Subject: A small foosball table for the family range

Hello,

Families in flats ask us for a football game with rods and figures that needs no floor space. Please design a tabletop foosball table, without legs, for two players aged six and up. We expect to sell 50,000 a year.

It will be played on an 800 mm wide kitchen table, so it may take at most 750 mm across with every handle pulled out, and 560 mm the other way. It is put away on a shelf with 140 mm of headroom, whatever way the figures are turned. A child carries it, so 3 kg is the limit.

Figures should reach the ball anywhere on the pitch, spin right round without hitting anything, and stay where they are when a player lets go. A rod should slide with less than 4 N. A ball that goes in should stay in, and come out by hand without lifting the game. Matches run to seven goals; the score must be kept on the table, without batteries.

It must meet EN 71-1. Handles and figures have to bear a 90 N pull and 0.34 N m of twist. It lives indoors and gets wiped with a damp cloth.

We sell it as a flat kit. A parent should have it together in half an hour with ordinary hand tools. It may cost us 12 euros, packed, at our door.

We have our own woodworking shop with saws, routers, presses, edge banding and a paint line. Around us are plastics moulders, metal turners, press shops, die casters, printers, plating firms, upholsterers and the usual dealers in tube, sheet and fasteners.

Regards,
Product management, games

## Design

## What the table, the shelf and the child allow

The limits are 560 mm long, 750 mm over pulled handles, 140 mm high with a figure upside down, and 3 kg. The worst loads are a 90 N pull on a figure at mid-span, a 90 N pull on a handle at the end of its stroke, and 0.34 N m between handle and figure.

## How many rods, how many figures

| Question | Option | Outcome |
|---|---|---|
| Rods | Six | Feet sweep 42 mm, so rods need 84 mm between them. 5 × 84 + 2 × (42 + 46 for an end) = 596 mm: too long |
| | **Four, 90 mm apart** | 484 mm long |
| Figures per rod | Two | Needs about 115 mm of stroke, so about 726 mm over the handles: nearly all the allowance |
| | **Three, 80 mm apart** | 80 mm of stroke, 656 mm over the handles |
| Rod type | Telescopic | No end comes out opposite, but two fitted tubes per rod work against 12 euros |
| | **One through tube** | Cheaper; its free end projects and takes a cap |
| Ends | Solid MDF | About 0.7 litre more board for the pair, 0.5 kg, which would break the mass limit at about 3.1 kg |
| | **Hollow, folded from strips** | Room for the ball; 2.56 kg in all |

With 80 mm of stroke and 80 mm of figure pitch, neighbouring figures' tracks meet, and the 16 mm boots overlap them.

## Feet, ball and pitch height

The ball is 27 mm. The rod's axis is 80 mm above the table and the pitch surface 35 mm. An upright sole clears the pitch by 80 − 41.5 − 35 = 3.5 mm, and the toe at its lowest by 3.0 mm. The upright boot's top is at 45.5 mm, below the ball's centre at 48.5 mm.

Facing feet pass with 90 − 2 × 42 = 6 mm between them, and clear the goal wall by 16 mm. An inverted foot reaches 80 + 42 = 122 mm.

## A rod that slides but does not swing

The rod is 8 mm steel tube with a 1.5 mm wall. A 90 N pull at mid-span gives 90 × 286 / 4 = 6,435 N mm. With a screw hole on the stretched side the section modulus is about 30.5 mm³, so the stress is about 211 MPa against 355. A 6 mm tube with the same wall would reach about 530 MPa at such a hole. A sideways 90 N pull at mid-grip of a fully drawn-out handle, 139 mm beyond the bush, is worse: 90 × 139 / 42.6 = 294 MPa. A 1 mm wall would reach 90 × 139 / 34.4 = 364 MPa, just past yield.

Each side panel takes two flanged bushes per rod, one from each face, with an 8.4 mm bore. The rod set is foot-heavy by an estimated 1.6 N mm. Weighting the heads would balance it but add mass. Instead each outer bush has two spring fingers, pressing with an estimated 1.4 N each. At a low friction of 0.125 the four hold 4 × 1.4 × 0.125 × 4 mm = 2.8 N mm. At 0.3 they drag 4 × 1.4 × 0.3 = 1.7 N; with the rod set's weight I expect about 2.2 N. Bent acetal relaxes, and the figures can swing once the fingers lose 1 − 1.6 / 2.8 = 43% of their press; that loss must be worked out before release, and the pads raised if need be. Only a pad near each fingertip touches, so the rigid collars carry side load.

A rubber ring beside each outer figure meets the inner bush and ends the stroke. Pushed fully in, the handle's guard is still 6 mm off the outer bush, which can pinch a small finger, so the safety assessment must say whether the rod has to be longer there; pulled fully out, the cap on the free end still stands 12 mm off its own.

## Keeping handles and figures on

One 2.9 mm screw from behind holds each figure, threaded into the tube's near wall. A twist of 0.34 N m puts 340 / 4 = 85 N on it at the tube's surface. A 90 N pull on a boot along the rod bends the shins to about 45 × 13 / 21.2 = 28 MPa.

The handle has a solid boss, which its screw clamps to the tube. The screw threads into both tube walls, so it is also a cross pin. A 90 N pull bears on the boss with about 90 / (2.9 × 4.5) = 7 MPa. A washer spreads the head's load on the polypropylene.

A rounded cap, 22 mm wide, covers the tube's free end. The same screw as a figure's holds it, with its head sunk in the cap's side. A 90 N pull bears on the cap with about 90 / (2.9 × 3.5) = 9 MPa.

## Catching the goal

The mouth is 76 mm wide and 39 mm clear above the pitch. There the pitch falls 2 mm over its last 16 mm, so that a slow ball rolls in. Behind it a moulded trough has a sloping roof that turns the ball down. The floor falls 4 degrees to a hand opening 78 mm to one side, out of the line of a straight shot. The opening is 68 × 36 mm clear, with a lip of about 7 mm. Raising the pitch lets the ball's centre come to rest below the goal's sill.

## Counting to nine

A strip stands 6 mm above each end, with the numerals 0 to 9 sunk into it. A slider frames one of them in its window, grips the strip by two sprung leaves and moves 138 mm between the strip's holders, in steps of 15.3 mm. Numbered wheels would need axles and detents for the same job.

## What each piece is made of

Twelve euros decides for foil-faced MDF over solid wood, plated carbon steel over stainless, and one figure mould for all twelve players. At this volume moulds pay for the small shapes.

| Piece | Material | Process and what it asks |
|---|---|---|
| Side panels | 12 mm MDF, foil | Routed from one face; edges painted |
| Goal and end walls | 6 mm MDF, foil | Sawn with mitres, routed; rounded openings with painted edges |
| End tops, slope strips | 12 and 6 mm MDF, foil | Sawn with mitres; tops drilled |
| End blocks | 22 mm MDF | Routed, drilled |
| Pitch | 3 mm MDF | Sawn, a shallow ramp routed at each goal, painted |
| Rods | S355 tube | Sawn, chamfered, drilled in a jig, nickel-chrome plated |
| Figures | ABS | Moulded; side core for the bore, pockets in the back |
| Handles, rod caps | PP | Moulded over a drafted core |
| Inner / outer bushes | PP / acetal | Moulded; jaws form the barb |
| Bumpers | Rubber | Cut from tube, 7.6 mm bore stretched on the rod |
| Goal troughs | HIPS | Moulded; open tray with draft |
| Strips, holders, sliders | ABS | Moulded |
| Ball | ABS | Two moulded shells, welded |

Bought: eight 5 × 30 furniture screws, sixteen 2.9 × 9.5 and four 2.9 × 16 tapping screws, four M3 washers and four 3.5 × 25 wood screws.

## From factory to kitchen table

We supply glued ends, panels with bushes pressed in, and rods with figures and bumpers fitted. The buyer:

1. screws both ends to one side panel;
2. slides the pitch into its grooves, where it needs no fasteners;
3. feeds in the four rods, handle ends alternating;
4. closes the second panel, which traps pitch and rods;
5. fits the handles, rod caps and counters.

That is 20 screws, with a 3 mm hexagon key and cross-head screwdrivers of sizes 1 and 2.

## Does it answer the email?

| Target | Verdict |
|---|---|
| 560 mm long | Met: 484 |
| 750 mm over pulled handles | Met: 656 |
| 140 mm high, any figure position | Met: 122 |
| 3 kg | Met: 2.56 |
| Reach the ball anywhere | Met: at most 45 mm from a rod, against a reach of 45.7; in the goal mouths the pitch slopes into the goal |
| Full spin | Met: 2.8 mm at the tightest place, with the rod low in its play |
| Figures stay put; slide under 4 N | To be tested; about 2.2 N expected |
| Goals stay in | To be tested; some hard shots may bounce back, and the trough would then need a soft lining |
| Ball out by hand | Met: 68 × 36 mm opening for a 27 mm ball |
| Score to seven | Met: 0 to 9 |
| 90 N and 0.34 N m | To be tested, above all the handle after the plastic has crept; a sideways pull on a fully drawn-out handle gives 294 MPa at mid-grip and 340 near its tip, against 355, but misses with 359 at the very end |
| EN 71-1 | To be tested |
| Damp cloth | To be tested |
| Flat kit | Met: the thickest piece, an end, is 46 mm |
| Half an hour to build | To be tested |
| 12 euros | Not costed; served by foil-faced MDF, plated tube and shared moulds. Parts, packing and carriage must be priced before release |

Reach sets the rods' spacing: a foot touches the ball up to √(55.5² − 31.5²) = 45.7 mm from its rod. Rods 95 mm apart would leave dead strips, with 47.5 mm to the midpoint. Figures 3.5 mm longer, on rods raised by as much, would close these but leave facing feet only 4 mm apart. Instead the rods stand 90 mm apart and the goal walls 58 mm beyond the outer ones: 90 / 2 = 45 and 58 − 13.5 = 44.5 mm, both within reach. In the goal mouth a ball could still stop on the edge of a flat pitch, 58 + 2.5 = 60.5 mm from the rod, so there the pitch slopes down into the goal, starting 60.5 − 16 = 44.5 mm from the rod.

Other weak spots, all still open:

- The capped rod ends project up to 111 mm from the side panel towards the other player, and the safety assessment must look at them first. Bare, they would meet a child with an 8 mm tube. A cap cannot pass the bushes, so the buyer fits it along with the handles; its hold is to be tested at 90 N.
- An adult leaning on the game can bend a rod, at about 150 N in mid-span, or damage the 3 mm pitch, which has no batten. We have to ask you whether it must bear that; if so, it needs a batten and stronger rods.
- A sideways pull near the tip of a drawn-out handle is to be tested: 90 × 161 / 42.6 = 340 MPa leaves little in hand, and a harder pull can leave the rod slightly bent. At the very end 90 × 170 / 42.6 = 359 MPa is past yield, so the tube must be of a stronger steel.
- The screws' 2.3 mm pilot holes are to be tried in the 1.5 mm wall. A figure's screw ends only 0.5 mm short of the far wall.
- Handle screw heads stand proud of the necks; thicker necks would sink them.
- The handle's boss and pads, and the rod caps, are thick and slow to cool in the mould; the moulder must price that.
- The end blocks are bare MDF and would swell if soaked from below; their undersides must be painted.
- In the goal mouths the pitch thins to 1 mm at its edge, which can chip before the pitch is in its grooves, so the packing must guard it.

design.py (build123d, millimetres) builds the pieces and their assembly, and ends with product, the parts list, where each made piece names the folder of its shop programs. Its other words: bodies: what moves as one, the first standing still; joins: how the copies of a body hold; joints: a tree, each at 0 in the pose drawn; flexible: thin and springy; stops: copies that meet at the end of a range; order: each copy with the way it comes from, and how far; show: about six seconds of the product at work; yearly: how many are made in a year; spec: the ratings, loads, sizes and flows of such a product.

FILE: design.py
"""Tabletop foosball game: four rods of three figures in an MDF frame."""
from math import cos, hypot, radians, sin, tan

from build123d import *


# Side panels and field, of MDF
LENGTH, WIDTH, HEIGHT, SIDE_T = 484, 310, 97, 12
INNER = WIDTH - 2 * SIDE_T
CORNER_R, FOOT_R = 13, 2
RELIEF_X, RELIEF_RUN, RELIEF_H, RELIEF_R = 160, 12, 6, 10
FIELD_Z, FIELD_T = 32, 3
FIELD_L, FIELD_W = 391, 295  # its edges lie in the grooves
RAMP_L, RAMP_FALL = 16, 2  # in the goal mouths it slopes down, from within the figures' reach
GROOVE_W, GROOVE_L, SIDE_GROOVE, WALL_GROOVE = 3.4, 396, 5, 3
SCREW_X, SCREW_ZS = 216, (20, 71)
SCREW_HEAD_D, SCREW_HEAD_H, SCREW_RIM, SCREW_KEY = 15, 2.5, 0.8, 3
SCREW_D, SCREW_L, SCREW_SOCKET, SCREW_CLEAR, SCREW_PILOT = 5, 30, 1.8, 5.5, 3.5

# End units: four mitred strips folded and glued round two blocks, with a liner between the walls
GOAL_X, END_TOP, TOP_W, SLOPE = 193, 96, 32, 24
GOAL_W, GOAL_TOP, GOAL_R = 76, 74, 5
END_X, END_BOTTOM, WALL_T, TOP_T, BLOCK_T, WALL_REBATE = 239, 5, 6, 12, 22, 2
HAND_W, HAND_H, HAND_AT = 72, 40, (78, 32)  # opening to pick out the ball, beside the goal and out of the line of a shot
LINER_T, LINER_PLAY, LINER_R, LINER_FALL = 1.5, 0.3, 4, 4  # its floor falls by so many degrees to the opening
LINER_ENDS, BAFFLE_LOW, BAFFLE_HIGH = (-41, 119), 45, 77  # its back leans over the ball and throws it down
LEAN = tan(radians(SLOPE))
TOP_Z = END_TOP - TOP_T
SLOPE_L = (END_X - GOAL_X - TOP_W) / sin(radians(SLOPE))
KNEE_Z = END_TOP - SLOPE_L * cos(radians(SLOPE))
CHAMBER = END_X - GOAL_X - 2 * WALL_T
LINER_L = CHAMBER - LINER_PLAY
FRONT_MITRE, RIDGE_MITRE, KNEE_MITRE = 45, (90 - SLOPE) / 2, SLOPE / 2
GOAL_STRIP = (END_BOTTOM, END_TOP - WALL_T, WALL_T, 0, -FRONT_MITRE)  # from, to, thickness, and the mitre at each edge
TOP_STRIP = (0, TOP_W, TOP_T, FRONT_MITRE, RIDGE_MITRE)
SLOPE_STRIP = (0, SLOPE_L, WALL_T, KNEE_MITRE, RIDGE_MITRE)
WALL_STRIP = (END_BOTTOM, KNEE_Z, WALL_T, 0, KNEE_MITRE)

# Rods, bushes and bumpers
ROD_D, ROD_Z, ROD_PITCH = 8, 80, 90
ROD_FREE, ROD_GUARD = 221, 204  # from the middle figure to the capped end and to the handle
ROD_WALL, ROD_SEAT, ROD_CHAMFER = 1.5, 30, 0.3
CAP_D, CAP_L, CAP_SEAT, CAP_ROUND, CAP_RIM = 22, 16, 11, 6, 1
ROD_XS = [(i - 1.5) * ROD_PITCH for i in range(4)]
FLANGE_D, FLANGE_T, COLLAR_D, COLLAR_H, CROWN = 18, 1.5, 14, 3, 0.3
BUSH_HOLE, SLEEVE_L = 15, 5.8  # each bush is pressed into its side of the panel
BUSH_GRIP, BITE_D, BITE_L = 0.1, 15.7, 2  # a barbed ring on the sleeve bites into the board
BUSH_BORE, SOCKET_D, LEAD_IN = 8.4, 12.6, 0.4
FINGER_L, FINGER_W, FINGER_T, FINGER_TIP, FINGER_TAPER = 11.5, 4, 1.3, 0.8, 3  # two springs on the outer bush brake the rod
FINGER_PAD, FINGER_RAMP, FINGER_PRESS = 1, 1, 0.3  # only a pad near the tip presses, so the collar bears the rod's side load
BUMPER_D, BUMPER_L = 16, 9
BUMPER_BORE = 7.6  # stretched over the rod
SMALL_SEAT_D, SMALL_CLEAR, SMALL_PILOT = 6, 3.2, 2.3  # a 2.9 tapping screw passes through figure or handle and draws it tight to the rod's wall

# Figure: faces +x, origin on the rod's axis
FIGURE_PITCH, FIGURE_W = 80, 22
FIGURE_BORE, BACK_SEAT, FIGURE_SCREW_L = 8.15, 7.5, 9.5
FIGURE_YS = [-FIGURE_PITCH, 0, FIGURE_PITCH]
SHIRT = [(-9, 10.5, 14.5), (-4, 13.5, 16), (2, 14.5, 19), (7, 13, 21), (11, 10, 20), (13.5, 8, 13)]  # z, depth, width
SHORTS = [(-18, 8.5, 15), (-13, 9.5, 15), (-7, 9.5, 13)]
ARM = [(-12, 3.5, 2.5), (-8, 6, 4), (-3, 11, 5), (3, 12, 5), (8, 9, 4)]
LEG = [(2.7, -35), (3, -31), (3.1, -28), (3, -25), (3.6, -17)]  # radius, z
HEAD = [(3.8, 12), (3.85, 15), (4.6, 18.5), (5, 23)]  # a stout neck, to bear a knock on the head
ARM_Y, LEG_Y, HUB_D = 8.3, 3.4, 12
HAIR_Z, HAIR_D, NOSE_X, NOSE_Z, NOSE_D = 23, 11, 4.8, 20, 2.5
SOLE_Z, BOOT_H, BOOT_W, HEEL, TOE = -41.5, 7, 16, 4, 8
POCKETS = [(19, 2, 13, 0.5), (8.5, 12, 2.5, 2.5), (-11.5, 8, 9, 1.5), (-38, 10, 2, 4.5)]  # in its back: z, width, height, floor
TRAVEL = INNER / 2 - COLLAR_H - BUMPER_L - FIGURE_W / 2 - FIGURE_PITCH

# Handle: along z from the face of its guard
GUARD_D, GUARD_RIM, GUARD_T, NECK_D, NECK_L = 31, 2, 4, 19, 18
HANDLE_L, GRIP_D, GRIP_START, TIP_R, BLEND_R = 84, 25.5, 22, 9, 3
RINGS, RING_START, RING_PITCH, RING_W, RING_DEPTH = 4, 33, 12, 1.6, 1.5
FLUTE_ROOT, FLUTE_R = 9.2, 1  # six deep flutes part the grip into rows of pads
FLUTES = [(0, -45), (63, -2)]  # place and lean; one flank of the side ones follows the mould's pull
NECK_SCREW_Z = 12
NECK_SCREW_L = 16  # its thread holds in both walls of the rod
NECK_SEAT, NECK_SEAT_D = 8.5, 7.5  # a flat for the screw's washer
WASHER_D, WASHER_T = 7, 0.5  # ISO 7089 M3, spreads the screw's load on the plastic
HOLLOW_D, HOLLOW_L = 15.5, 80  # cored through the face of the guard
RIB_ANGLE, RIB_T, RIB_REACH, HANDLE_BORE, MOUTH_D = 60, 1.4, 3.3, 7.8, 10  # the ribs nip only the end of the rod
BOSS_W, BOSS_FLANK, BOSS_ROOT_R, BOSS_EDGE_R = 7.5, 15, 1, 0.3  # a solid saddle from the washer's seat down to the rod
FIGURE_SEAT, HANDLE_SEAT = (-BACK_SEAT, 0, 0), (-NECK_SEAT, 0, NECK_SCREW_Z)  # where the screw's head and the washer bear

# Score counters
COUNTER_X, COUNTER_SPAN, POSITIONS = 209.5, 156, 10
STRIP_W, STRIP_T, STRIP_Z = 16, 2, 6
STRIP_L, STRIP_PLAY = 176, 0.3  # its ends lie in the holders
NUMERAL_W, NUMERAL_H, NUMERAL_LINE, NUMERAL_DEPTH = 4, 7, 1, 0.3  # width and height between the middles of its lines
STROKES = {"a": (0, 2), "b": (1, 1), "c": (1, -1), "d": (0, -2), "e": (-1, -1), "f": (-1, 1), "g": (0, 0)}  # place in half widths and quarter heights
NUMERALS = ["abcdef", "bc", "abdeg", "abcdg", "bcfg", "acdfg", "acdefg", "abc", "abcdefg", "abcdfg"]
HOLDER_W, HOLDER_L, HOLDER_H, HOLDER_SIDE = 21, 12, 13, 9
HOLDER_POCKET, HOLDER_WALL, CRUSH_W, CRUSH_X, CRUSH = 5, 2, 1.2, 3.5, 0.1
GATE_POCKET_W, GATE_ROOM = 5, 0.7  # a pocket in the end of the slot takes the vestige of the strip's gate
COUNTER_CLEAR, COUNTER_HEAD, COUNTER_PILOT, COUNTER_SCREW_L = 3.8, 7, 2.5, 25  # for a 3.5 wood screw
COUNTER_SCREW_Y = (COUNTER_SPAN + HOLDER_L) / 2
SLIDER_L, SLIDER_T, WINDOW_L = 18, 1.5, 11
LEAF_L, LEAF_W, LEAF_T, LEAF_Y, LEAF_GAP = 15, 4, 1.4, 2.7, 0.4  # two friction springs under the strip
PIP_R, PIP_PRESS, SLIDER_PLAY = 1.8, 0.4, 0.4
SLIDER_GAP, SLIDER_LOW = STRIP_W + SLIDER_PLAY, -LEAF_GAP - LEAF_T
SCORE_STEP = (COUNTER_SPAN - SLIDER_L) / (POSITIONS - 1)

BALL_D = 27
BALL_WALL, BALL_LIP, BALL_PLAY, WELD_RIDGE = 2.2, 1.5, 0.1, 0.3  # two welded shells
DRAFT, SEAT_DRAFT = 1, 0.5

ROD_POSES = [(39, 4), (-38, 3), (39, 0), (16, 110)]
BUMPER_GAPS = [(0, 0), (0, 0), (0, 0), (12, 15)]
SCORES = (0, 7)
BALL_AT = (-56, 63.5, FIELD_Z + FIELD_T + BALL_D / 2)

ON_BASE = (Align.CENTER, Align.MIN)
UPRIGHT = (Align.CENTER, Align.CENTER, Align.MIN)
HANGING = (Align.CENTER, Align.CENTER, Align.MAX)


def make_side_panel():
    with BuildPart() as panel:
        with BuildSketch() as outline:
            Rectangle(LENGTH, HEIGHT, align=ON_BASE)
            fillet(outline.vertices().group_by(Axis.Y)[-1], CORNER_R)
            fillet(outline.vertices().group_by(Axis.Y)[0], FOOT_R)
            toe = RELIEF_X + RELIEF_RUN
            Polygon((-toe, 0), (toe, 0), (RELIEF_X, RELIEF_H), (-RELIEF_X, RELIEF_H), align=None, mode=Mode.SUBTRACT)
            fillet(outline.vertices().filter_by_position(Axis.X, -toe, toe).filter_by_position(Axis.Y, 0, RELIEF_H), RELIEF_R)
        extrude(amount=SIDE_T)
        with BuildSketch(Plane.XY.offset(SIDE_T)), Locations((0, FIELD_Z + GROOVE_W / 2)):
            SlotOverall(GROOVE_L, GROOVE_W)
        extrude(amount=-SIDE_GROOVE, mode=Mode.SUBTRACT)
        with Locations([(x, ROD_Z) for x in ROD_XS]):
            Hole(BUSH_HOLE / 2)
        with Locations([(x, z) for x in (-SCREW_X, SCREW_X) for z in SCREW_ZS]):
            Hole(SCREW_CLEAR / 2)
    return panel.part


def make_field():
    with BuildPart() as field:
        Box(FIELD_L, FIELD_W, FIELD_T, align=UPRIGHT)
        with BuildSketch(Plane.XZ):
            Polygon((FIELD_L / 2 - RAMP_L, FIELD_T), (FIELD_L / 2, FIELD_T - RAMP_FALL), (FIELD_L / 2, FIELD_T), align=None)
            mirror(about=Plane.YZ)
        extrude(amount=GOAL_W / 2, both=True, mode=Mode.SUBTRACT)
    return field.part


def mitred_strip(start, end, thickness, start_mitre, end_mitre):
    """A strip that spans the frame along x; start and end lie along y on its face at z = 0."""
    with BuildPart() as strip:
        with BuildSketch(Plane.YZ):
            Polygon((start, 0), (end, 0), (end - thickness * tan(radians(end_mitre)), thickness),
                    (start + thickness * tan(radians(start_mitre)), thickness), align=None)
        extrude(amount=INNER / 2, both=True)
    return strip.part


def make_goal_wall():
    with BuildPart() as wall:
        add(mitred_strip(*GOAL_STRIP))
        with BuildSketch(), Locations((0, FIELD_Z)):
            RectangleRounded(GOAL_W, GOAL_TOP - FIELD_Z, GOAL_R, align=ON_BASE)
        extrude(amount=WALL_T, mode=Mode.SUBTRACT)
        with BuildSketch(Plane.XY.offset(WALL_T)), Locations((0, FIELD_Z)):
            Rectangle(INNER, GROOVE_W, align=ON_BASE)
        extrude(amount=-WALL_GROOVE, mode=Mode.SUBTRACT)
    return wall.part


def make_end_wall():
    with BuildPart() as wall:
        add(mitred_strip(*WALL_STRIP))
        with BuildSketch(), Locations(HAND_AT):
            SlotOverall(HAND_W, HAND_H)
        extrude(amount=WALL_T, mode=Mode.SUBTRACT)
        with BuildSketch(Plane.XY.offset(WALL_T)), GridLocations(INNER - BLOCK_T, 0, 2, 1):
            Rectangle(BLOCK_T, KNEE_Z, align=ON_BASE)
        extrude(amount=-WALL_REBATE, mode=Mode.SUBTRACT)
    return wall.part


TOP_HOLES = [(x, COUNTER_X - GOAL_X) for x in (-COUNTER_SCREW_Y, COUNTER_SCREW_Y)]


def make_end_top():
    with BuildPart() as top:
        add(mitred_strip(*TOP_STRIP))
        with Locations(TOP_HOLES):
            Hole(COUNTER_PILOT / 2)
    return top.part


def make_slope_strip():
    return mitred_strip(*SLOPE_STRIP)


BLOCK_W, BLOCK_TOP_W = CHAMBER + WALL_REBATE, TOP_W + TOP_T * LEAN - WALL_T - WALL_T / cos(radians(SLOPE))
BLOCK_OUTLINE = [(0, END_BOTTOM), (BLOCK_W, END_BOTTOM), (BLOCK_W, TOP_Z - (BLOCK_W - BLOCK_TOP_W) / LEAN), (BLOCK_TOP_W, TOP_Z), (0, TOP_Z)]
BLOCK_HOLES = [(SCREW_X - GOAL_X - WALL_T, z) for z in SCREW_ZS]


def make_end_block():
    # Takes two frame screws and carries the strips
    with BuildPart() as block:
        with BuildSketch():
            Polygon(*BLOCK_OUTLINE, align=None)
        extrude(amount=BLOCK_T)
        with Locations(BLOCK_HOLES):
            Hole(SCREW_PILOT / 2)
    return block.part


def liner_body(inset):
    """The liner's outside, or with its wall as inset the room in it; z = 0 lies on the end wall."""
    with BuildPart() as body:
        for z, top in ((inset, BAFFLE_LOW - inset / 2), (LINER_L, BAFFLE_HIGH - 1.4 * inset)):
            drawn_in = inset + (LINER_L - z) * tan(radians(DRAFT))
            left, right = LINER_ENDS[0] + drawn_in, LINER_ENDS[1] - drawn_in
            floor = [(x, END_BOTTOM + drawn_in + abs(x - HAND_AT[0]) * tan(radians(LINER_FALL))) for x in (left, HAND_AT[0], right)]
            with BuildSketch(Plane.XY.offset(z)) as outline:
                Polygon(*floor, (right, top), (left, top), align=None)
                fillet(outline.vertices().filter_by(lambda v: v.X != HAND_AT[0]), LINER_R - inset)
        loft(ruled=True)
        with BuildSketch(Plane.XY.offset(LINER_L / 2)), Locations(HAND_AT):
            SlotOverall(HAND_W - 2 * inset, HAND_H - 2 * inset)
        extrude(amount=-LINER_L / 2 - WALL_T, taper=DRAFT)
    return body.part


def make_goal_liner():
    """A trough behind the goal: the ball drops into it and rolls aside to a lipped spout in the end wall."""
    with BuildPart() as liner:
        add(liner_body(0))
        add(liner_body(LINER_T), mode=Mode.SUBTRACT)
    return liner.part


NECK_SCREW_Y = -ROD_GUARD - NECK_SCREW_Z
CAP_SCREW_Y = ROD_FREE - CAP_SEAT / 2
ROD_HOLES = [*[(y, ROD_D / 2) for y in (*FIGURE_YS, CAP_SCREW_Y)], (NECK_SCREW_Y, ROD_D + ROD_WALL)]  # place and depth: one wall for a figure or the cap, both for the handle


def make_rod():
    with BuildPart() as rod:
        with BuildSketch(Plane.XZ.offset(-ROD_FREE)):
            Circle(ROD_D / 2)
            Circle(ROD_D / 2 - ROD_WALL, mode=Mode.SUBTRACT)
        extrude(amount=ROD_FREE + ROD_GUARD + ROD_SEAT)
        chamfer(rod.edges().filter_by(GeomType.CIRCLE), ROD_CHAMFER)
        for y, depth in ROD_HOLES:
            with BuildSketch(Plane.YZ.offset(-ROD_D / 2)), Locations((y, 0)):
                Circle(SMALL_PILOT / 2)
            extrude(amount=depth, mode=Mode.SUBTRACT)
    return rod.part


def bush_socket():
    with BuildPart() as socket:
        Cone(SOCKET_D / 2 + SLEEVE_L * tan(radians(SEAT_DRAFT)), SOCKET_D / 2, SLEEVE_L, align=HANGING)
    return socket.part


def make_inner_bush():
    """Its collar bears the rod, and with its flat face stops the bumper."""
    with BuildPart() as bush:
        with BuildSketch(Plane.XZ) as section:
            Polygon((0, 0), (FLANGE_D / 2, 0), (FLANGE_D / 2, FLANGE_T), (COLLAR_D / 2, FLANGE_T + CROWN),
                    (COLLAR_D / 2 - CROWN, COLLAR_H), (0, COLLAR_H), align=None)
            fillet(section.vertices().group_by(Axis.X)[-1].sort_by(Axis.Y)[-1], 0.6)
        revolve(axis=Axis.Z)
        Cylinder((BUSH_HOLE + BUSH_GRIP) / 2, SLEEVE_L, align=HANGING)
        chamfer(bush.edges().sort_by(Axis.Z)[0], LEAD_IN)
        with Locations((0, 0, -BITE_L)):
            Cone(BUSH_HOLE / 2, BITE_D / 2, BITE_L, align=HANGING)
        add(bush_socket(), mode=Mode.SUBTRACT)
        Hole(BUSH_BORE / 2)
        chamfer(bush.edges().group_by(Axis.Z)[-1].sort_by(SortBy.RADIUS)[0], LEAD_IN)
    return bush.part


FINGER_R, FINGER_ARM = ROD_D / 2 - FINGER_PRESS, FINGER_L - FINGER_PAD - 2 * FINGER_RAMP
FINGER_FACE = [(BUSH_BORE / 2, 0), (BUSH_BORE / 2 - FINGER_ARM * tan(radians(SEAT_DRAFT)), -FINGER_ARM),
               (FINGER_R + FINGER_PAD * tan(radians(FINGER_TAPER)), -FINGER_ARM - FINGER_RAMP), (FINGER_R, FINGER_RAMP - FINGER_L)]  # radius, z


def finger_strip(*back):
    """What lies between the fingers' face and the given back, cut to their tapering width."""
    with BuildPart() as strip:
        with BuildSketch(Plane.XZ):
            Polygon(*FINGER_FACE, *back, align=None)
        revolve(axis=Axis.Z)
        with BuildSketch():
            Rectangle(BUSH_HOLE, FINGER_W)
        extrude(amount=-FINGER_L, taper=FINGER_TAPER, mode=Mode.INTERSECT)
    return strip.part


def make_outer_bush():
    """The same bush with two fingers that press on the rod, so that its figures stay at any angle."""
    r = BUSH_BORE / 2
    with BuildPart() as bush:
        add(make_inner_bush())
        add(finger_strip((r, -FINGER_L), (r + FINGER_TIP, -FINGER_L), (r + FINGER_T, 0)))
    return bush.part


def make_bumper():
    with BuildPart() as bumper:
        Cylinder(BUMPER_D / 2, BUMPER_L)
        Hole(BUMPER_BORE / 2)
    return bumper.part


def lofted(rows):
    """A smooth body through rounded sections (z, depth, width)."""
    with BuildPart() as body:
        for z, depth, width in rows:
            with BuildSketch(Plane.XY.offset(z)):
                RectangleRounded(depth, width, 0.45 * min(depth, width))
        loft()
    return body.part


def turned(rows):
    """A round body through (radius, z)."""
    with BuildPart() as body:
        with BuildSketch(Plane.XZ):
            with BuildLine():
                Spline(rows)
                Polyline(rows[-1], (0, rows[-1][1]), (0, rows[0][1]), rows[0])
            make_face()
        revolve(axis=Axis.Z)
    return body.part


def figure_bore():
    """Parallel, so that the rod beds along all of it."""
    with BuildPart() as bore:
        with BuildSketch(Plane.XZ.offset(FIGURE_W / 2)):
            Circle(FIGURE_BORE / 2)
        extrude(amount=-3 * FIGURE_W)
    return bore.part


def screw_way(seat, seat_d):
    """From -x to the rod: room for a screw's head, and the clearance hole under it."""
    with BuildPart() as way:
        for d, depth, taper in ((seat_d, -ROD_D, -DRAFT), (SMALL_CLEAR, -seat[0] - ROD_D / 4, SEAT_DRAFT)):
            with BuildSketch(Plane(seat, z_dir=(1, 0, 0))):
                Circle(d / 2)
            extrude(amount=depth, taper=taper)
    return way.part


def figure_pockets():
    """Head and neck, shoulders, hips and boot are cored from behind."""
    with BuildPart() as pockets:
        for z, width, height, floor in POCKETS:
            with BuildSketch(Plane.YZ.offset(floor)), Locations((0, z)):
                RectangleRounded(width, height, 0.9)
            extrude(amount=-HUB_D, taper=-DRAFT)
    return pockets.part

def make_figure():
    shirt, shorts, arm, leg, head = lofted(SHIRT), lofted(SHORTS), lofted(ARM), turned(LEG), turned(HEAD)
    with BuildPart() as figure:
        with BuildSketch(Plane.YZ), Locations((0, SOLE_Z)):
            RectangleRounded(BOOT_W, BOOT_H, 1, align=ON_BASE)
        sole = figure.pending_faces[0]
        extrude(amount=TOE, taper=2 * DRAFT)
        extrude(sole, amount=-HEEL, taper=2 * DRAFT)
        with GridLocations(0, 2 * LEG_Y, 1, 2):
            add(leg)
        add([shorts, shirt, head])
        with GridLocations(0, 2 * ARM_Y, 1, 2):
            add(arm)
        with Locations((0, 0, HAIR_Z)):
            Sphere(HAIR_D / 2)
        with Locations((NOSE_X, 0, NOSE_Z)):
            Sphere(NOSE_D / 2, rotation=(0, 90, 0))
        Cylinder(HUB_D / 2, FIGURE_W, rotation=(90, 0, 0))
        with BuildSketch(Plane.ZY.offset(BACK_SEAT)):
            Circle(SMALL_SEAT_D / 2)
        extrude(amount=-BACK_SEAT, taper=-2 * DRAFT)
        add([figure_bore(), figure_pockets(), screw_way(FIGURE_SEAT, SMALL_SEAT_D)], mode=Mode.SUBTRACT)
    return figure.part


def handle_hollow():
    """The room in the handle: a wide boss and two thin ribs centre the rod; the ribs stop its end, and the screw clamps the boss to it."""
    entry = HANDLE_BORE / 2 + ROD_SEAT * tan(radians(SEAT_DRAFT))
    with BuildPart() as hollow:
        with BuildSketch() as section:
            Circle(HOLLOW_D / 2)
            with Locations((-HOLLOW_D / 2, 0)):
                Trapezoid(BOSS_W, HOLLOW_D / 2, 90 - BOSS_FLANK, rotation=-90, align=ON_BASE, mode=Mode.SUBTRACT)
            Circle(entry)
            fillet(section.vertices().filter_by_position(Axis.X, -entry, 0), BOSS_EDGE_R)
            fillet(section.vertices().group_by(Axis.X)[0], BOSS_ROOT_R)
        extrude(amount=HOLLOW_L, taper=SEAT_DRAFT)
        with BuildSketch(), PolarLocations(RIB_REACH, 2, -RIB_ANGLE, 2 * RIB_ANGLE, endpoint=True):
            Rectangle(HOLLOW_D / 2, RIB_T, align=(Align.MIN, Align.CENTER))
        extrude(amount=HOLLOW_L, taper=-SEAT_DRAFT, mode=Mode.SUBTRACT)
        Cone(entry, HANDLE_BORE / 2, ROD_SEAT, align=UPRIGHT)
        Cone(MOUTH_D / 2, HANDLE_BORE / 2, GUARD_RIM, align=UPRIGHT)
    return hollow.part

def make_handle():
    r = GRIP_D / 2
    with BuildPart() as handle:
        with BuildSketch(Plane.XZ) as section:
            Polygon((0, 0), (GUARD_D / 2, 0), (GUARD_D / 2, GUARD_RIM), (NECK_D / 2, GUARD_T), (NECK_D / 2, NECK_L),
                    (r, GRIP_START), (r, HANDLE_L), (0, HANDLE_L), align=None)
            fillet(section.vertices().filter_by(lambda v: v.X == r and v.Y == HANDLE_L), TIP_R)
            fillet(section.vertices().filter_by(lambda v: v.X > 0 and GUARD_T <= v.Y <= GRIP_START), BLEND_R)
            fillet(section.vertices().group_by(Axis.X)[-1], 0.8)
            with Locations([(r, RING_START + i * RING_PITCH) for i in range(RINGS)]):
                Polygon((0, RING_W / 2), (-RING_DEPTH, RING_W / 3), (-RING_DEPTH, -RING_W / 3), (0, -RING_W / 2), align=None, mode=Mode.SUBTRACT)
        revolve(axis=Axis.Z)
        with BuildSketch(Plane.XY.offset(NECK_SCREW_Z)):
            for place, lean in FLUTES:
                with PolarLocations(FLUTE_ROOT, 1, start_angle=place, rotate=False):
                    RectangleRounded(r, r, FLUTE_R, rotation=lean, align=Align.MIN)
            mirror(about=Plane.XZ)
            mirror(about=Plane.YZ)
        extrude(amount=HANDLE_L, mode=Mode.SUBTRACT)
        add([handle_hollow(), screw_way(HANDLE_SEAT, NECK_SEAT_D)], mode=Mode.SUBTRACT)
    return handle.part


def make_rod_cap():
    """Along z from its open face; the rod's end meets the floor of the bore, and the screw's head lies sunk."""
    slack = CAP_SEAT / 2 * tan(radians(SEAT_DRAFT))
    with BuildPart() as cap:
        Cylinder(CAP_D / 2, CAP_L, align=UPRIGHT)
        fillet(cap.edges().group_by(Axis.Z)[-1], CAP_ROUND)
        fillet(cap.edges().group_by(Axis.Z)[0], CAP_RIM)
        Cone(FIGURE_BORE / 2 + slack, FIGURE_BORE / 2 - slack, CAP_SEAT, align=UPRIGHT, mode=Mode.SUBTRACT)
        add(screw_way((-BACK_SEAT, 0, CAP_SEAT / 2), SMALL_SEAT_D), mode=Mode.SUBTRACT)
    return cap.part


def make_score_strip():
    with BuildPart() as strip:
        Box(STRIP_W, STRIP_L, STRIP_T, align=UPRIGHT)
        with GridLocations(0, 2 * COUNTER_SCREW_Y, 1, 2):
            Hole(COUNTER_CLEAR / 2)
        with BuildSketch(Plane.XY.offset(STRIP_T)):
            for score, strokes in enumerate(NUMERALS):
                middle = ((POSITIONS - 1) / 2 - score) * SCORE_STEP
                for across, up in [STROKES[stroke] for stroke in strokes]:
                    with Locations((across * NUMERAL_W / 2, middle + up * NUMERAL_H / 4)):
                        Rectangle(NUMERAL_LINE if across else NUMERAL_W + NUMERAL_LINE, NUMERAL_H / 2 + NUMERAL_LINE if across else NUMERAL_LINE)
        extrude(amount=-NUMERAL_DEPTH, mode=Mode.SUBTRACT)
    return strip.part


def holder_slot():
    """Takes the end of the strip, from -y; two ribs in its roof pinch the tip, and the screw pins it."""
    end = Plane.XZ.offset(COUNTER_SCREW_Y - STRIP_L / 2 - STRIP_PLAY)
    with BuildPart() as slot:
        with BuildSketch(end), Locations((0, STRIP_Z)):
            Rectangle(STRIP_W + STRIP_PLAY, STRIP_T + STRIP_PLAY, align=ON_BASE)
            with Locations([(x, STRIP_T - CRUSH) for x in (-CRUSH_X, CRUSH_X)]):
                Rectangle(CRUSH_W, STRIP_T, align=ON_BASE, mode=Mode.SUBTRACT)
        extrude(amount=3 * HOLDER_L, taper=-SEAT_DRAFT)
        with BuildSketch(end), Locations((0, STRIP_Z)):
            Rectangle(GATE_POCKET_W, STRIP_T + STRIP_PLAY, align=ON_BASE)
        extrude(amount=STRIP_PLAY - GATE_ROOM, taper=DRAFT)
    return slot.part


def holder_pockets():
    """Cored from below: the screw's way, and a pocket on each side of it."""
    with BuildPart() as pockets:
        with BuildSketch(), GridLocations(HOLDER_W - 2 * HOLDER_WALL - HOLDER_POCKET, 0, 2, 1):
            Rectangle(HOLDER_POCKET, HOLDER_L - 2 * HOLDER_WALL)
        extrude(amount=STRIP_Z - HOLDER_WALL, taper=DRAFT)
        Cone(COUNTER_CLEAR / 2 + 0.1, COUNTER_CLEAR / 2, STRIP_Z, align=UPRIGHT)
    return pockets.part


def make_holder():
    with BuildPart() as holder:
        with BuildSketch():
            RectangleRounded(HOLDER_W, HOLDER_L, 1.5)
        extrude(amount=HOLDER_H, taper=DRAFT)
        with BuildSketch(Plane.XZ):
            with BuildLine():
                ThreePointArc((-HOLDER_W / 2, HOLDER_SIDE), (0, HOLDER_H), (HOLDER_W / 2, HOLDER_SIDE))
                Polyline((HOLDER_W / 2, HOLDER_SIDE), (HOLDER_W / 2, 0), (-HOLDER_W / 2, 0), (-HOLDER_W / 2, HOLDER_SIDE))
            make_face()
        extrude(amount=HOLDER_L, both=True, mode=Mode.INTERSECT)
        add([holder_slot(), holder_pockets()], mode=Mode.SUBTRACT)
        with Locations((0, 0, HOLDER_H)):
            CounterSinkHole(COUNTER_CLEAR / 2, COUNTER_HEAD / 2, HOLDER_H - STRIP_Z - STRIP_T / 2, counter_sink_angle=90)
    return holder.part


def slider_channel():
    """The room under the cross bars."""
    with BuildPart() as channel:
        with BuildSketch(Plane.XY.offset(STRIP_T)), GridLocations(0, SLIDER_L + WINDOW_L - 1, 1, 2):
            Rectangle(SLIDER_GAP, SLIDER_L)
        extrude(amount=SLIDER_LOW - STRIP_T, taper=-DRAFT)
    return channel.part


def make_slider():
    """A frame round the strip (z = 0 at its underside); the pips of two leaves below draw the cross bars down onto it."""
    with BuildPart() as slider:
        with BuildSketch(Plane.XY.offset(SLIDER_LOW)):
            RectangleRounded(SLIDER_GAP + 2 * SLIDER_T, SLIDER_L, 1)
        extrude(amount=STRIP_T + SLIDER_T - SLIDER_LOW, taper=DRAFT)
        add(slider_channel(), mode=Mode.SUBTRACT)
        with Locations((0, 0, SLIDER_LOW)):
            Box(SLIDER_GAP, WINDOW_L, SLIDER_L, align=UPRIGHT, mode=Mode.SUBTRACT)
        with PolarLocations(0, 2), Locations((SLIDER_GAP / 2 - LEAF_L, LEAF_Y, -LEAF_GAP)):
            Box(LEAF_L + SLIDER_T / 2, LEAF_W, LEAF_T, align=(Align.MIN, Align.CENTER, Align.MAX))
            with Locations((LEAF_W / 2, 0)):
                Cone(PIP_R, PIP_R / 3, LEAF_GAP + PIP_PRESS, align=UPRIGHT)
    return slider.part


def ball_shell():
    with BuildPart() as shell:
        Sphere(BALL_D / 2)
        Sphere(BALL_D / 2 - BALL_WALL, mode=Mode.SUBTRACT)
        split(bisect_by=Plane.XY)
    return shell.part


def make_ball_cap():
    with BuildPart() as cap:
        add(ball_shell())
        Cylinder((BALL_D - BALL_WALL) / 2, BALL_LIP, align=UPRIGHT, mode=Mode.SUBTRACT)
    return cap.part


def make_ball_base():
    with BuildPart() as base:
        add(ball_shell())
        with BuildSketch():
            Circle((BALL_D - BALL_WALL) / 2 - BALL_PLAY)
            Circle(BALL_D / 2 - BALL_WALL, mode=Mode.SUBTRACT)
        extrude(amount=-BALL_LIP + 2 * BALL_PLAY)
        with BuildSketch(Plane.XZ), Locations((BALL_D / 2 - BALL_WALL / 4, 0)):
            Polygon((-WELD_RIDGE, 0), (0, -WELD_RIDGE), (WELD_RIDGE, 0), align=None)  # melts in the ultrasonic weld
        revolve(axis=Axis.Z)
    return base.part


def make_frame_screw():
    """Bought: furniture screw with a wide domed head."""
    with BuildPart() as screw:
        with BuildSketch(Plane.XZ):
            with BuildLine():
                Polyline((0, SCREW_HEAD_H), (0, -SCREW_L), (SCREW_D / 4, -SCREW_L), (SCREW_D / 2, 2 - SCREW_L),
                         (SCREW_D / 2, 0), (SCREW_HEAD_D / 2, 0), (SCREW_HEAD_D / 2, SCREW_RIM))
                TangentArc((0, SCREW_HEAD_H), (SCREW_HEAD_D / 2, SCREW_RIM), tangent=(1, 0))
            make_face()
        revolve(axis=Axis.Z)
        with BuildSketch(Plane.XY.offset(SCREW_HEAD_H)):
            RegularPolygon(SCREW_KEY / 2, 6, major_radius=False)
        extrude(amount=-SCREW_SOCKET, mode=Mode.SUBTRACT)
    return screw.part


def make_small_screw(length):
    """Bought: pan-head tapping screw 2.9 with a cross recess."""
    with BuildPart() as screw:
        with BuildSketch(Plane.XZ):
            Polygon((0, -length), (0.3, -length), (1.45, 2.3 - length), (1.45, 0), (2.75, 0), (2.75, 1.4), (1.8, 2.4), (0, 2.4), align=None)
        revolve(axis=Axis.Z)
        with BuildSketch(Plane.XY.offset(2.4)):
            Rectangle(2.8, 0.6)
            Rectangle(0.6, 2.8)
        extrude(amount=-1.3, mode=Mode.SUBTRACT)
    return screw.part


def make_handle_washer():
    """Bought: plain washer."""
    with BuildPart() as washer:
        Cylinder(WASHER_D / 2, WASHER_T, align=UPRIGHT)
        Hole(SMALL_CLEAR / 2)
    return washer.part


def make_counter_screw():
    """Bought: countersunk wood screw with a cross recess."""
    with BuildPart() as screw:
        with BuildSketch(Plane.XZ):
            Polygon((0, -COUNTER_SCREW_L), (0.15, -COUNTER_SCREW_L), (1.75, 4.2 - COUNTER_SCREW_L), (1.75, -1.75), (COUNTER_HEAD / 2, 0), (0, 0), align=None)
        revolve(axis=Axis.Z)
        with BuildSketch():
            Rectangle(3.6, 0.8)
            Rectangle(0.8, 3.6)
        extrude(amount=-1.2, mode=Mode.SUBTRACT)
    return screw.part


HALF_TURNS = [Rot(0, 0, 0), Rot(0, 0, 180)]  # far and near side; right and left end
SIDES = [turn * Pos(0, WIDTH / 2, 0) * Rot(90, 0, 0) for turn in HALF_TURNS]
INWARD = Location(Plane((0, 0, 0), x_dir=(0, -1, 0), z_dir=(-1, 0, 0)))
COUNTERS = [turn * Pos(COUNTER_X, 0, END_TOP) for turn in HALF_TURNS]
HOLDERS = [counter * turn * Pos(0, COUNTER_SCREW_Y, 0) for counter in COUNTERS for turn in HALF_TURNS]
RODS = [Pos(x, shift, ROD_Z) * HALF_TURNS[i % 2] * Rot(0, -swing, 0) for i, (x, (shift, swing)) in enumerate(zip(ROD_XS, ROD_POSES))]
FIGURES = [rod * Pos(0, y, 0) for rod in RODS for y in FIGURE_YS]
BUMPER_Y = FIGURE_PITCH + (FIGURE_W + BUMPER_L) / 2

if __name__ == "__main__":
    side_panel, goal_wall, end_wall, end_top = make_side_panel(), make_goal_wall(), make_end_wall(), make_end_top()
    slope_strip, end_block, goal_liner = make_slope_strip(), make_end_block(), make_goal_liner()
    rod, figure, handle, bumper = make_rod(), make_figure(), make_handle(), make_bumper()
    rod_cap = make_rod_cap()
    inner_bush, outer_bush = make_inner_bush(), make_outer_bush()
    score_strip, holder, slider = make_score_strip(), make_holder(), make_slider()
    frame_screw, counter_screw, handle_washer = make_frame_screw(), make_counter_screw(), make_handle_washer()
    figure_screw, handle_screw = make_small_screw(FIGURE_SCREW_L), make_small_screw(NECK_SCREW_L)
    assembly = Compound(children=[
        *[at * side_panel for at in SIDES],  # Side panel
        Pos(0, 0, FIELD_Z) * make_field(),  # Field-1
        *[end * Pos(GOAL_X + WALL_T, 0, 0) * INWARD * goal_wall for end in HALF_TURNS],  # Goal wall
        *[end * Pos(END_X, 0, 0) * INWARD * end_wall for end in HALF_TURNS],  # End wall
        *[end * Pos(END_X - WALL_T, 0, 0) * INWARD * goal_liner for end in HALF_TURNS],  # Goal liner
        *[end * Pos(GOAL_X, 0, END_TOP) * Rot(180, 0, -90) * end_top for end in HALF_TURNS],  # End top
        *[end * Pos(END_X, 0, KNEE_Z) * INWARD * Rot(SLOPE, 0, 0) * slope_strip for end in HALF_TURNS],  # Slope strip
        *[end * Pos(GOAL_X + WALL_T, y, 0) * Rot(90, 0, 0) * end_block for end in HALF_TURNS for y in (INNER / 2, BLOCK_T - INNER / 2)],  # End block
        *[at * Pos(x, z, 0) * Rot(180, 0, 0) * frame_screw for at in SIDES for x in (-SCREW_X, SCREW_X) for z in SCREW_ZS],  # Frame screw
        *[at * Pos(x, ROD_Z, SIDE_T) * inner_bush for at in SIDES for x in ROD_XS],  # Inner bush
        *[at * Pos(x, ROD_Z, 0) * Rot(180, 0, 0) * outer_bush for at in SIDES for x in ROD_XS],  # Outer bush
        *[at * rod for at in RODS],  # Rod
        *[FIGURES[i] * figure for i in (0, 2, 6, 7, 8)],  # Yellow figure
        FIGURES[1] * figure,  # White keeper-1
        *[FIGURES[i] * figure for i in (3, 4, 5, 9, 11)],  # Red figure
        FIGURES[10] * figure,  # Blue keeper-1
        *[at * Pos(FIGURE_SEAT) * Rot(0, -90, 0) * figure_screw for at in FIGURES],  # Figure screw
        *[at * Pos(0, y, 0) * Rot(90, 0, 0) * bumper for at, gaps in zip(RODS, BUMPER_GAPS) for y in (-BUMPER_Y - gaps[0], BUMPER_Y + gaps[1])],  # Bumper
        *[at * Pos(0, -ROD_GUARD, 0) * Rot(90, 0, 0) * handle for at in RODS],  # Handle
        *[at * Pos(-NECK_SEAT, NECK_SCREW_Y, 0) * Rot(0, -90, 0) * handle_washer for at in RODS],  # Handle washer
        *[at * Pos(-NECK_SEAT - WASHER_T, NECK_SCREW_Y, 0) * Rot(0, -90, 0) * handle_screw for at in RODS],  # Handle screw
        *[at * Pos(0, ROD_FREE - CAP_SEAT, 0) * Rot(-90, 0, 0) * rod_cap for at in RODS],  # Rod cap
        *[at * Pos(-BACK_SEAT, CAP_SCREW_Y, 0) * Rot(0, -90, 0) * figure_screw for at in RODS],  # Cap screw
        *[at * Pos(0, 0, STRIP_Z) * score_strip for at in COUNTERS],  # Score strip
        *[at * Pos(0, ((POSITIONS - 1) / 2 - score) * SCORE_STEP, STRIP_Z) * slider for at, score in zip(COUNTERS, SCORES)],  # Slider
        *[at * holder for at in HOLDERS],  # Holder
        *[at * Pos(0, 0, HOLDER_H) * counter_screw for at in HOLDERS],  # Counter screw
        Pos(BALL_AT) * make_ball_cap(),  # Ball cap-1
        Pos(BALL_AT) * Rot(180, 0, 0) * make_ball_base(),  # Ball base-1
    ])


def copies(name, *numbers):
    return [f"{name}-{n}" for n in numbers]


def put(names, way, travel):
    return {"put": names, "from": [round(v, 4) for v in way], "travel": travel}


def made(folder, material, finish):
    return {"folder": folder, "material": material, "finish": finish}


TEAMS = [
    ["Yellow figure-1", "White keeper-1", "Yellow figure-2"],
    copies("Red figure", 1, 2, 3),
    copies("Yellow figure", 3, 4, 5),
    ["Red figure-4", "Blue keeper-1", "Red figure-5"],
]
bodies, joins, joints, stops, groups, handles = {"frame": []}, [], [], [], [], []

for n, way in ((1, 1), (2, -1)):
    blocks, holders = copies("End block", 2 * n - 1, 2 * n), copies("Holder", 2 * n - 1, 2 * n)
    joins += [[f"{strip}-{n}", block, "glue"] for strip in ("Goal wall", "End wall", "Slope strip", "End top") for block in blocks]
    joins += [[f"{a}-{n}", f"{b}-{n}", "glue"] for a, b in (("End top", "Goal wall"), ("End top", "Slope strip"), ("Slope strip", "End wall"), ("Goal liner", "End wall"))]
    joins += [[f"{bush}-{k}", f"Side panel-{n}", "press"] for bush in ("Inner bush", "Outer bush") for k in range(4 * n - 3, 4 * n + 1)]
    joins += [[holder, f"Score strip-{n}", "press"] for holder in holders]
    score = SCORES[n - 1]
    ends = [-score * SCORE_STEP, (POSITIONS - 1 - score) * SCORE_STEP]
    bodies[f"slider {n}"] = [f"Slider-{n}"]
    joints.append({"name": f"score {n}", "type": "slide", "on": "frame", "moves": f"slider {n}", "at": [way * COUNTER_X, 0, END_TOP + STRIP_Z],
                   "axis": [0, -way, 0], "range": ends, "holds_by": [f"Slider-{n}", f"Score strip-{n}"]})
    stops += [{"joint": f"score {n}", "at": at, "between": [f"Slider-{n}", holder]} for at, holder in zip(ends, holders)]
    groups += [
        {"group": f"end {n}", "steps": [
            {"put": [f"End wall-{n}"]}, put([f"Goal liner-{n}", *blocks], (-way, 0, 0), 50), put([f"Goal wall-{n}"], (-way, 0, 0), 20),
            put([f"Slope strip-{n}"], (way, 0, 1), 30), put([f"End top-{n}"], (0, 0, 1), 20)]},
        {"group": f"side {n}", "steps": [
            {"put": [f"Side panel-{n}"]}, put(copies("Inner bush", *range(4 * n - 3, 4 * n + 1)), (0, -way, 0), 20),
            put(copies("Outer bush", *range(4 * n - 3, 4 * n + 1)), (0, way, 0), 20)]},
        {"group": f"counter {n}", "steps": [
            {"put": [f"Score strip-{n}"]}, put([f"Slider-{n}"], (0, 1, 0), 110), put(holders[:1], (0, way, 0), 20), put(holders[1:], (0, -way, 0), 20)]},
    ]

for n, (x, (shift, _), gaps, at, team) in enumerate(zip(ROD_XS, ROD_POSES, BUMPER_GAPS, RODS, TEAMS), 1):
    along, back = at.y_axis.direction, -at.x_axis.direction
    screws, bumpers = copies("Figure screw", 3 * n - 2, 3 * n - 1, 3 * n), copies("Bumper", 2 * n - 1, 2 * n)
    ends = [-TRAVEL - shift, TRAVEL - shift]
    first = {"ball": 45} if n == 2 else {}
    bodies[f"rod {n}"] = [f"Rod-{n}", *team, *screws, f"Handle-{n}", f"Handle washer-{n}", f"Handle screw-{n}", f"Rod cap-{n}", f"Cap screw-{n}"]
    joins.append([f"Handle-{n}", f"Rod-{n}", "press"])  # the ribs nip its end; the screw carries pull and torque
    joints.append({"name": f"rod {n}", "type": "turn-slide", "on": "frame", "moves": f"rod {n}", "at": [x, 0, ROD_Z], "axis": [0, 1, 0],
                   "range": ends, "after": first, "holds_by": [f"Outer bush-{n}", f"Rod-{n}"]})
    for bumper, gap, home in zip(bumpers, gaps, (along, -along)):
        if gap:
            name = bumper.lower()
            bodies[name], first[name] = [bumper], gap
            joints.append({"name": name, "type": "slide", "on": f"rod {n}", "moves": name, "at": [x, 0, ROD_Z], "axis": list(home),
                           "range": [0, gap], "holds_by": [bumper, f"Rod-{n}"]})
        else:
            bodies[f"rod {n}"].append(bumper)
            joins.append([bumper, f"Rod-{n}", "press"])
    stops += [{"joint": f"rod {n}.slide", "at": end, "between": [bumper, f"Inner bush-{k}"]} for end, bumper, k in zip(ends, bumpers if n % 2 else bumpers[::-1], (9 - n, n))]
    groups.append({"group": f"rod set {n}", "steps": [
        {"put": [f"Rod-{n}"]}, put(team, along, 320), put(screws, back, 20), put(bumpers[:1], -along, 190), put(bumpers[1:], along, 140)]})
    handles += [put([f"Handle-{n}"], -along, ROD_SEAT + 10), put([f"Handle washer-{n}"], back, 20), put([f"Handle screw-{n}"], back, 20),
                put([f"Rod cap-{n}"], along, CAP_SEAT + 10), put([f"Cap screw-{n}"], back, 20)]

bodies["ball"] = ["Ball cap-1", "Ball base-1"]
joins.append(["Ball cap-1", "Ball base-1", "weld"])
SHOT = (-GOAL_X - BALL_D / 2 - BALL_AT[0], GOAL_W / 5 - BALL_AT[1], 0)
# The ball is kicked, rolls anywhere and drops into the liner
joints.append({"name": "ball", "type": "slide", "on": "frame", "moves": "ball", "at": list(BALL_AT), "axis": [v / hypot(*SHOT) for v in SHOT],
               "range": [0, hypot(*SHOT)], "loose": True, "after": {"rod 1.slide": -TRAVEL}})

product = {
    "name": "Tabletop foosball game",
    "yearly": 50000,
    "pieces": {
        # Cherry is a decor foil that the board comes with; the strips are glued by their bare backs, and open edges are painted
        "Side panel": made("side_panel", "MDF", "cherry"),
        "Field": made("field", "MDF", "#2f6242 paint"),
        "Goal wall": {**made("goal_wall", "MDF", "cherry"), "inside": "black paint"},
        "End wall": made("end_wall", "MDF", "cherry"),
        "End top": made("end_top", "MDF", "cherry"),
        "Slope strip": made("slope_strip", "MDF", "cherry"),
        "End block": made("end_block", "MDF", "MDF"),
        "Goal liner": made("goal_liner", "HIPS", "black plastic"),
        "Rod": made("rod", "structural steel S355", "chrome"),  # cold-drawn precision tube of that strength
        "Inner bush": made("inner_bush", "PP", "black plastic"),
        "Outer bush": {**made("outer_bush", "acetal (POM)", "black plastic"), "flexible": True},  # only its two fingers bend
        "Bumper": made("bumper", "rubber", "black rubber"),
        "Yellow figure": made("figure", "ABS", "#e3cc14 plastic"),
        "White keeper": made("figure", "ABS", "white plastic"),
        "Red figure": made("figure", "ABS", "#d8323a plastic"),
        "Blue keeper": made("figure", "ABS", "#4a74b8 plastic"),
        "Handle": made("handle", "PP", "black plastic"),
        "Rod cap": made("rod_cap", "PP", "black plastic"),
        "Score strip": made("score_strip", "ABS", "#96504c plastic"),
        "Holder": made("holder", "ABS", "#1c5cb8 plastic"),
        "Slider": {**made("slider", "ABS", "#1c5cb8 plastic"), "flexible": True},  # only its two leaves bend
        "Ball cap": made("ball_cap", "ABS", "white plastic"),
        "Ball base": made("ball_base", "ABS", "white plastic"),
        "Frame screw": {"bought": "furniture screw 5 x 30, wide head, hexagon socket 3", "material": "steel", "finish": "blackened steel", "grams": 6,
                        "threads": [{"male": True, "d": SCREW_D, "pitch": -2.2, "from": [0, 0, 0], "to": [0, 0, -SCREW_L]}]},
        "Figure screw": {"bought": f"TAPPING 2.9x{FIGURE_SCREW_L}"},
        "Handle screw": {"bought": f"TAPPING 2.9x{NECK_SCREW_L}"},
        "Cap screw": {"bought": f"TAPPING 2.9x{FIGURE_SCREW_L}"},
        "Handle washer": {"bought": "ISO7089 M3"},
        "Counter screw": {"bought": f"WOOD 3.5x{COUNTER_SCREW_L}"},
    },
    "bodies": bodies,
    "joins": joins,
    "joints": joints,
    "stops": stops,
    "spec": {
        "size": [LENGTH, None, END_TOP + HOLDER_H],
        "grams": 2560,
        "loads": [{"on": "Handle-1", "newtons": 90, "way": [0, -1, 0]}, {"on": "Red figure-2", "newtons": 90, "way": [0, 1, 0]},
                  {"joint": "rod 1.turn", "newton_metres": 0.34}],
        "work": [{"drive": "score 1", "by": "finger", "out": "score 1", "travel": COUNTER_SPAN - SLIDER_L},
                 {"drive": "rod 1.slide", "by": "hand", "out": "rod 1.slide", "travel": FIGURE_PITCH}],
    },
    "order": [
        *groups,
        {"group": "ball", "steps": [{"put": ["Ball base-1"]}, put(["Ball cap-1"], (0, 0, 1), 10)]},
        {"put": ["@side 1"]},
        put(["@end 1"], (0, -1, 0), 20),
        put(["@end 2"], (0, -1, 0), 20),
        put(copies("Frame screw", 1, 2, 3, 4), (0, 1, 0), 40),
        put(["Field-1"], (0, -1, 0), 310),
        *[put([f"@rod set {n}"], (0, -1, 0), 150) for n in (1, 2, 3, 4)],
        put(["@side 2"], (0, -1, 0), 130),
        put(copies("Frame screw", 5, 6, 7, 8), (0, -1, 0), 40),
        *handles,
        put(["@counter 1"], (0, 0, 1), 20),
        put(["@counter 2"], (0, 0, 1), 20),
        put(copies("Counter screw", 1, 2, 3, 4), (0, 0, 1), 25),
        {"put": ["@ball"], "path": [[-30, 0, 0], [0, 0, 80]]},
    ],
    "show": [
        {"move": {"rod 1.slide": -45, "rod 3.slide": -70, "rod 4.turn": -110, "rod 2.turn": -60}, "seconds": 1.2},
        {"move": {"rod 2.slide": 20, "rod 4.slide": -40}, "seconds": 0.8},
        {"move": {"rod 2.turn": -20}, "seconds": 0.2},
        {"move": {"rod 2.turn": 60, "ball": 60}, "seconds": 0.3, "steady": True},
        {"move": {"ball": hypot(*SHOT)}, "seconds": 0.6, "steady": True},
        {"move": {"score 1": SCORE_STEP, "rod 2.turn": 0}, "seconds": 1},
        {"move": {"rod 3.turn": 360, "rod 3.slide": 0, "rod 2.slide": 70}, "seconds": 1.8},
    ],
}
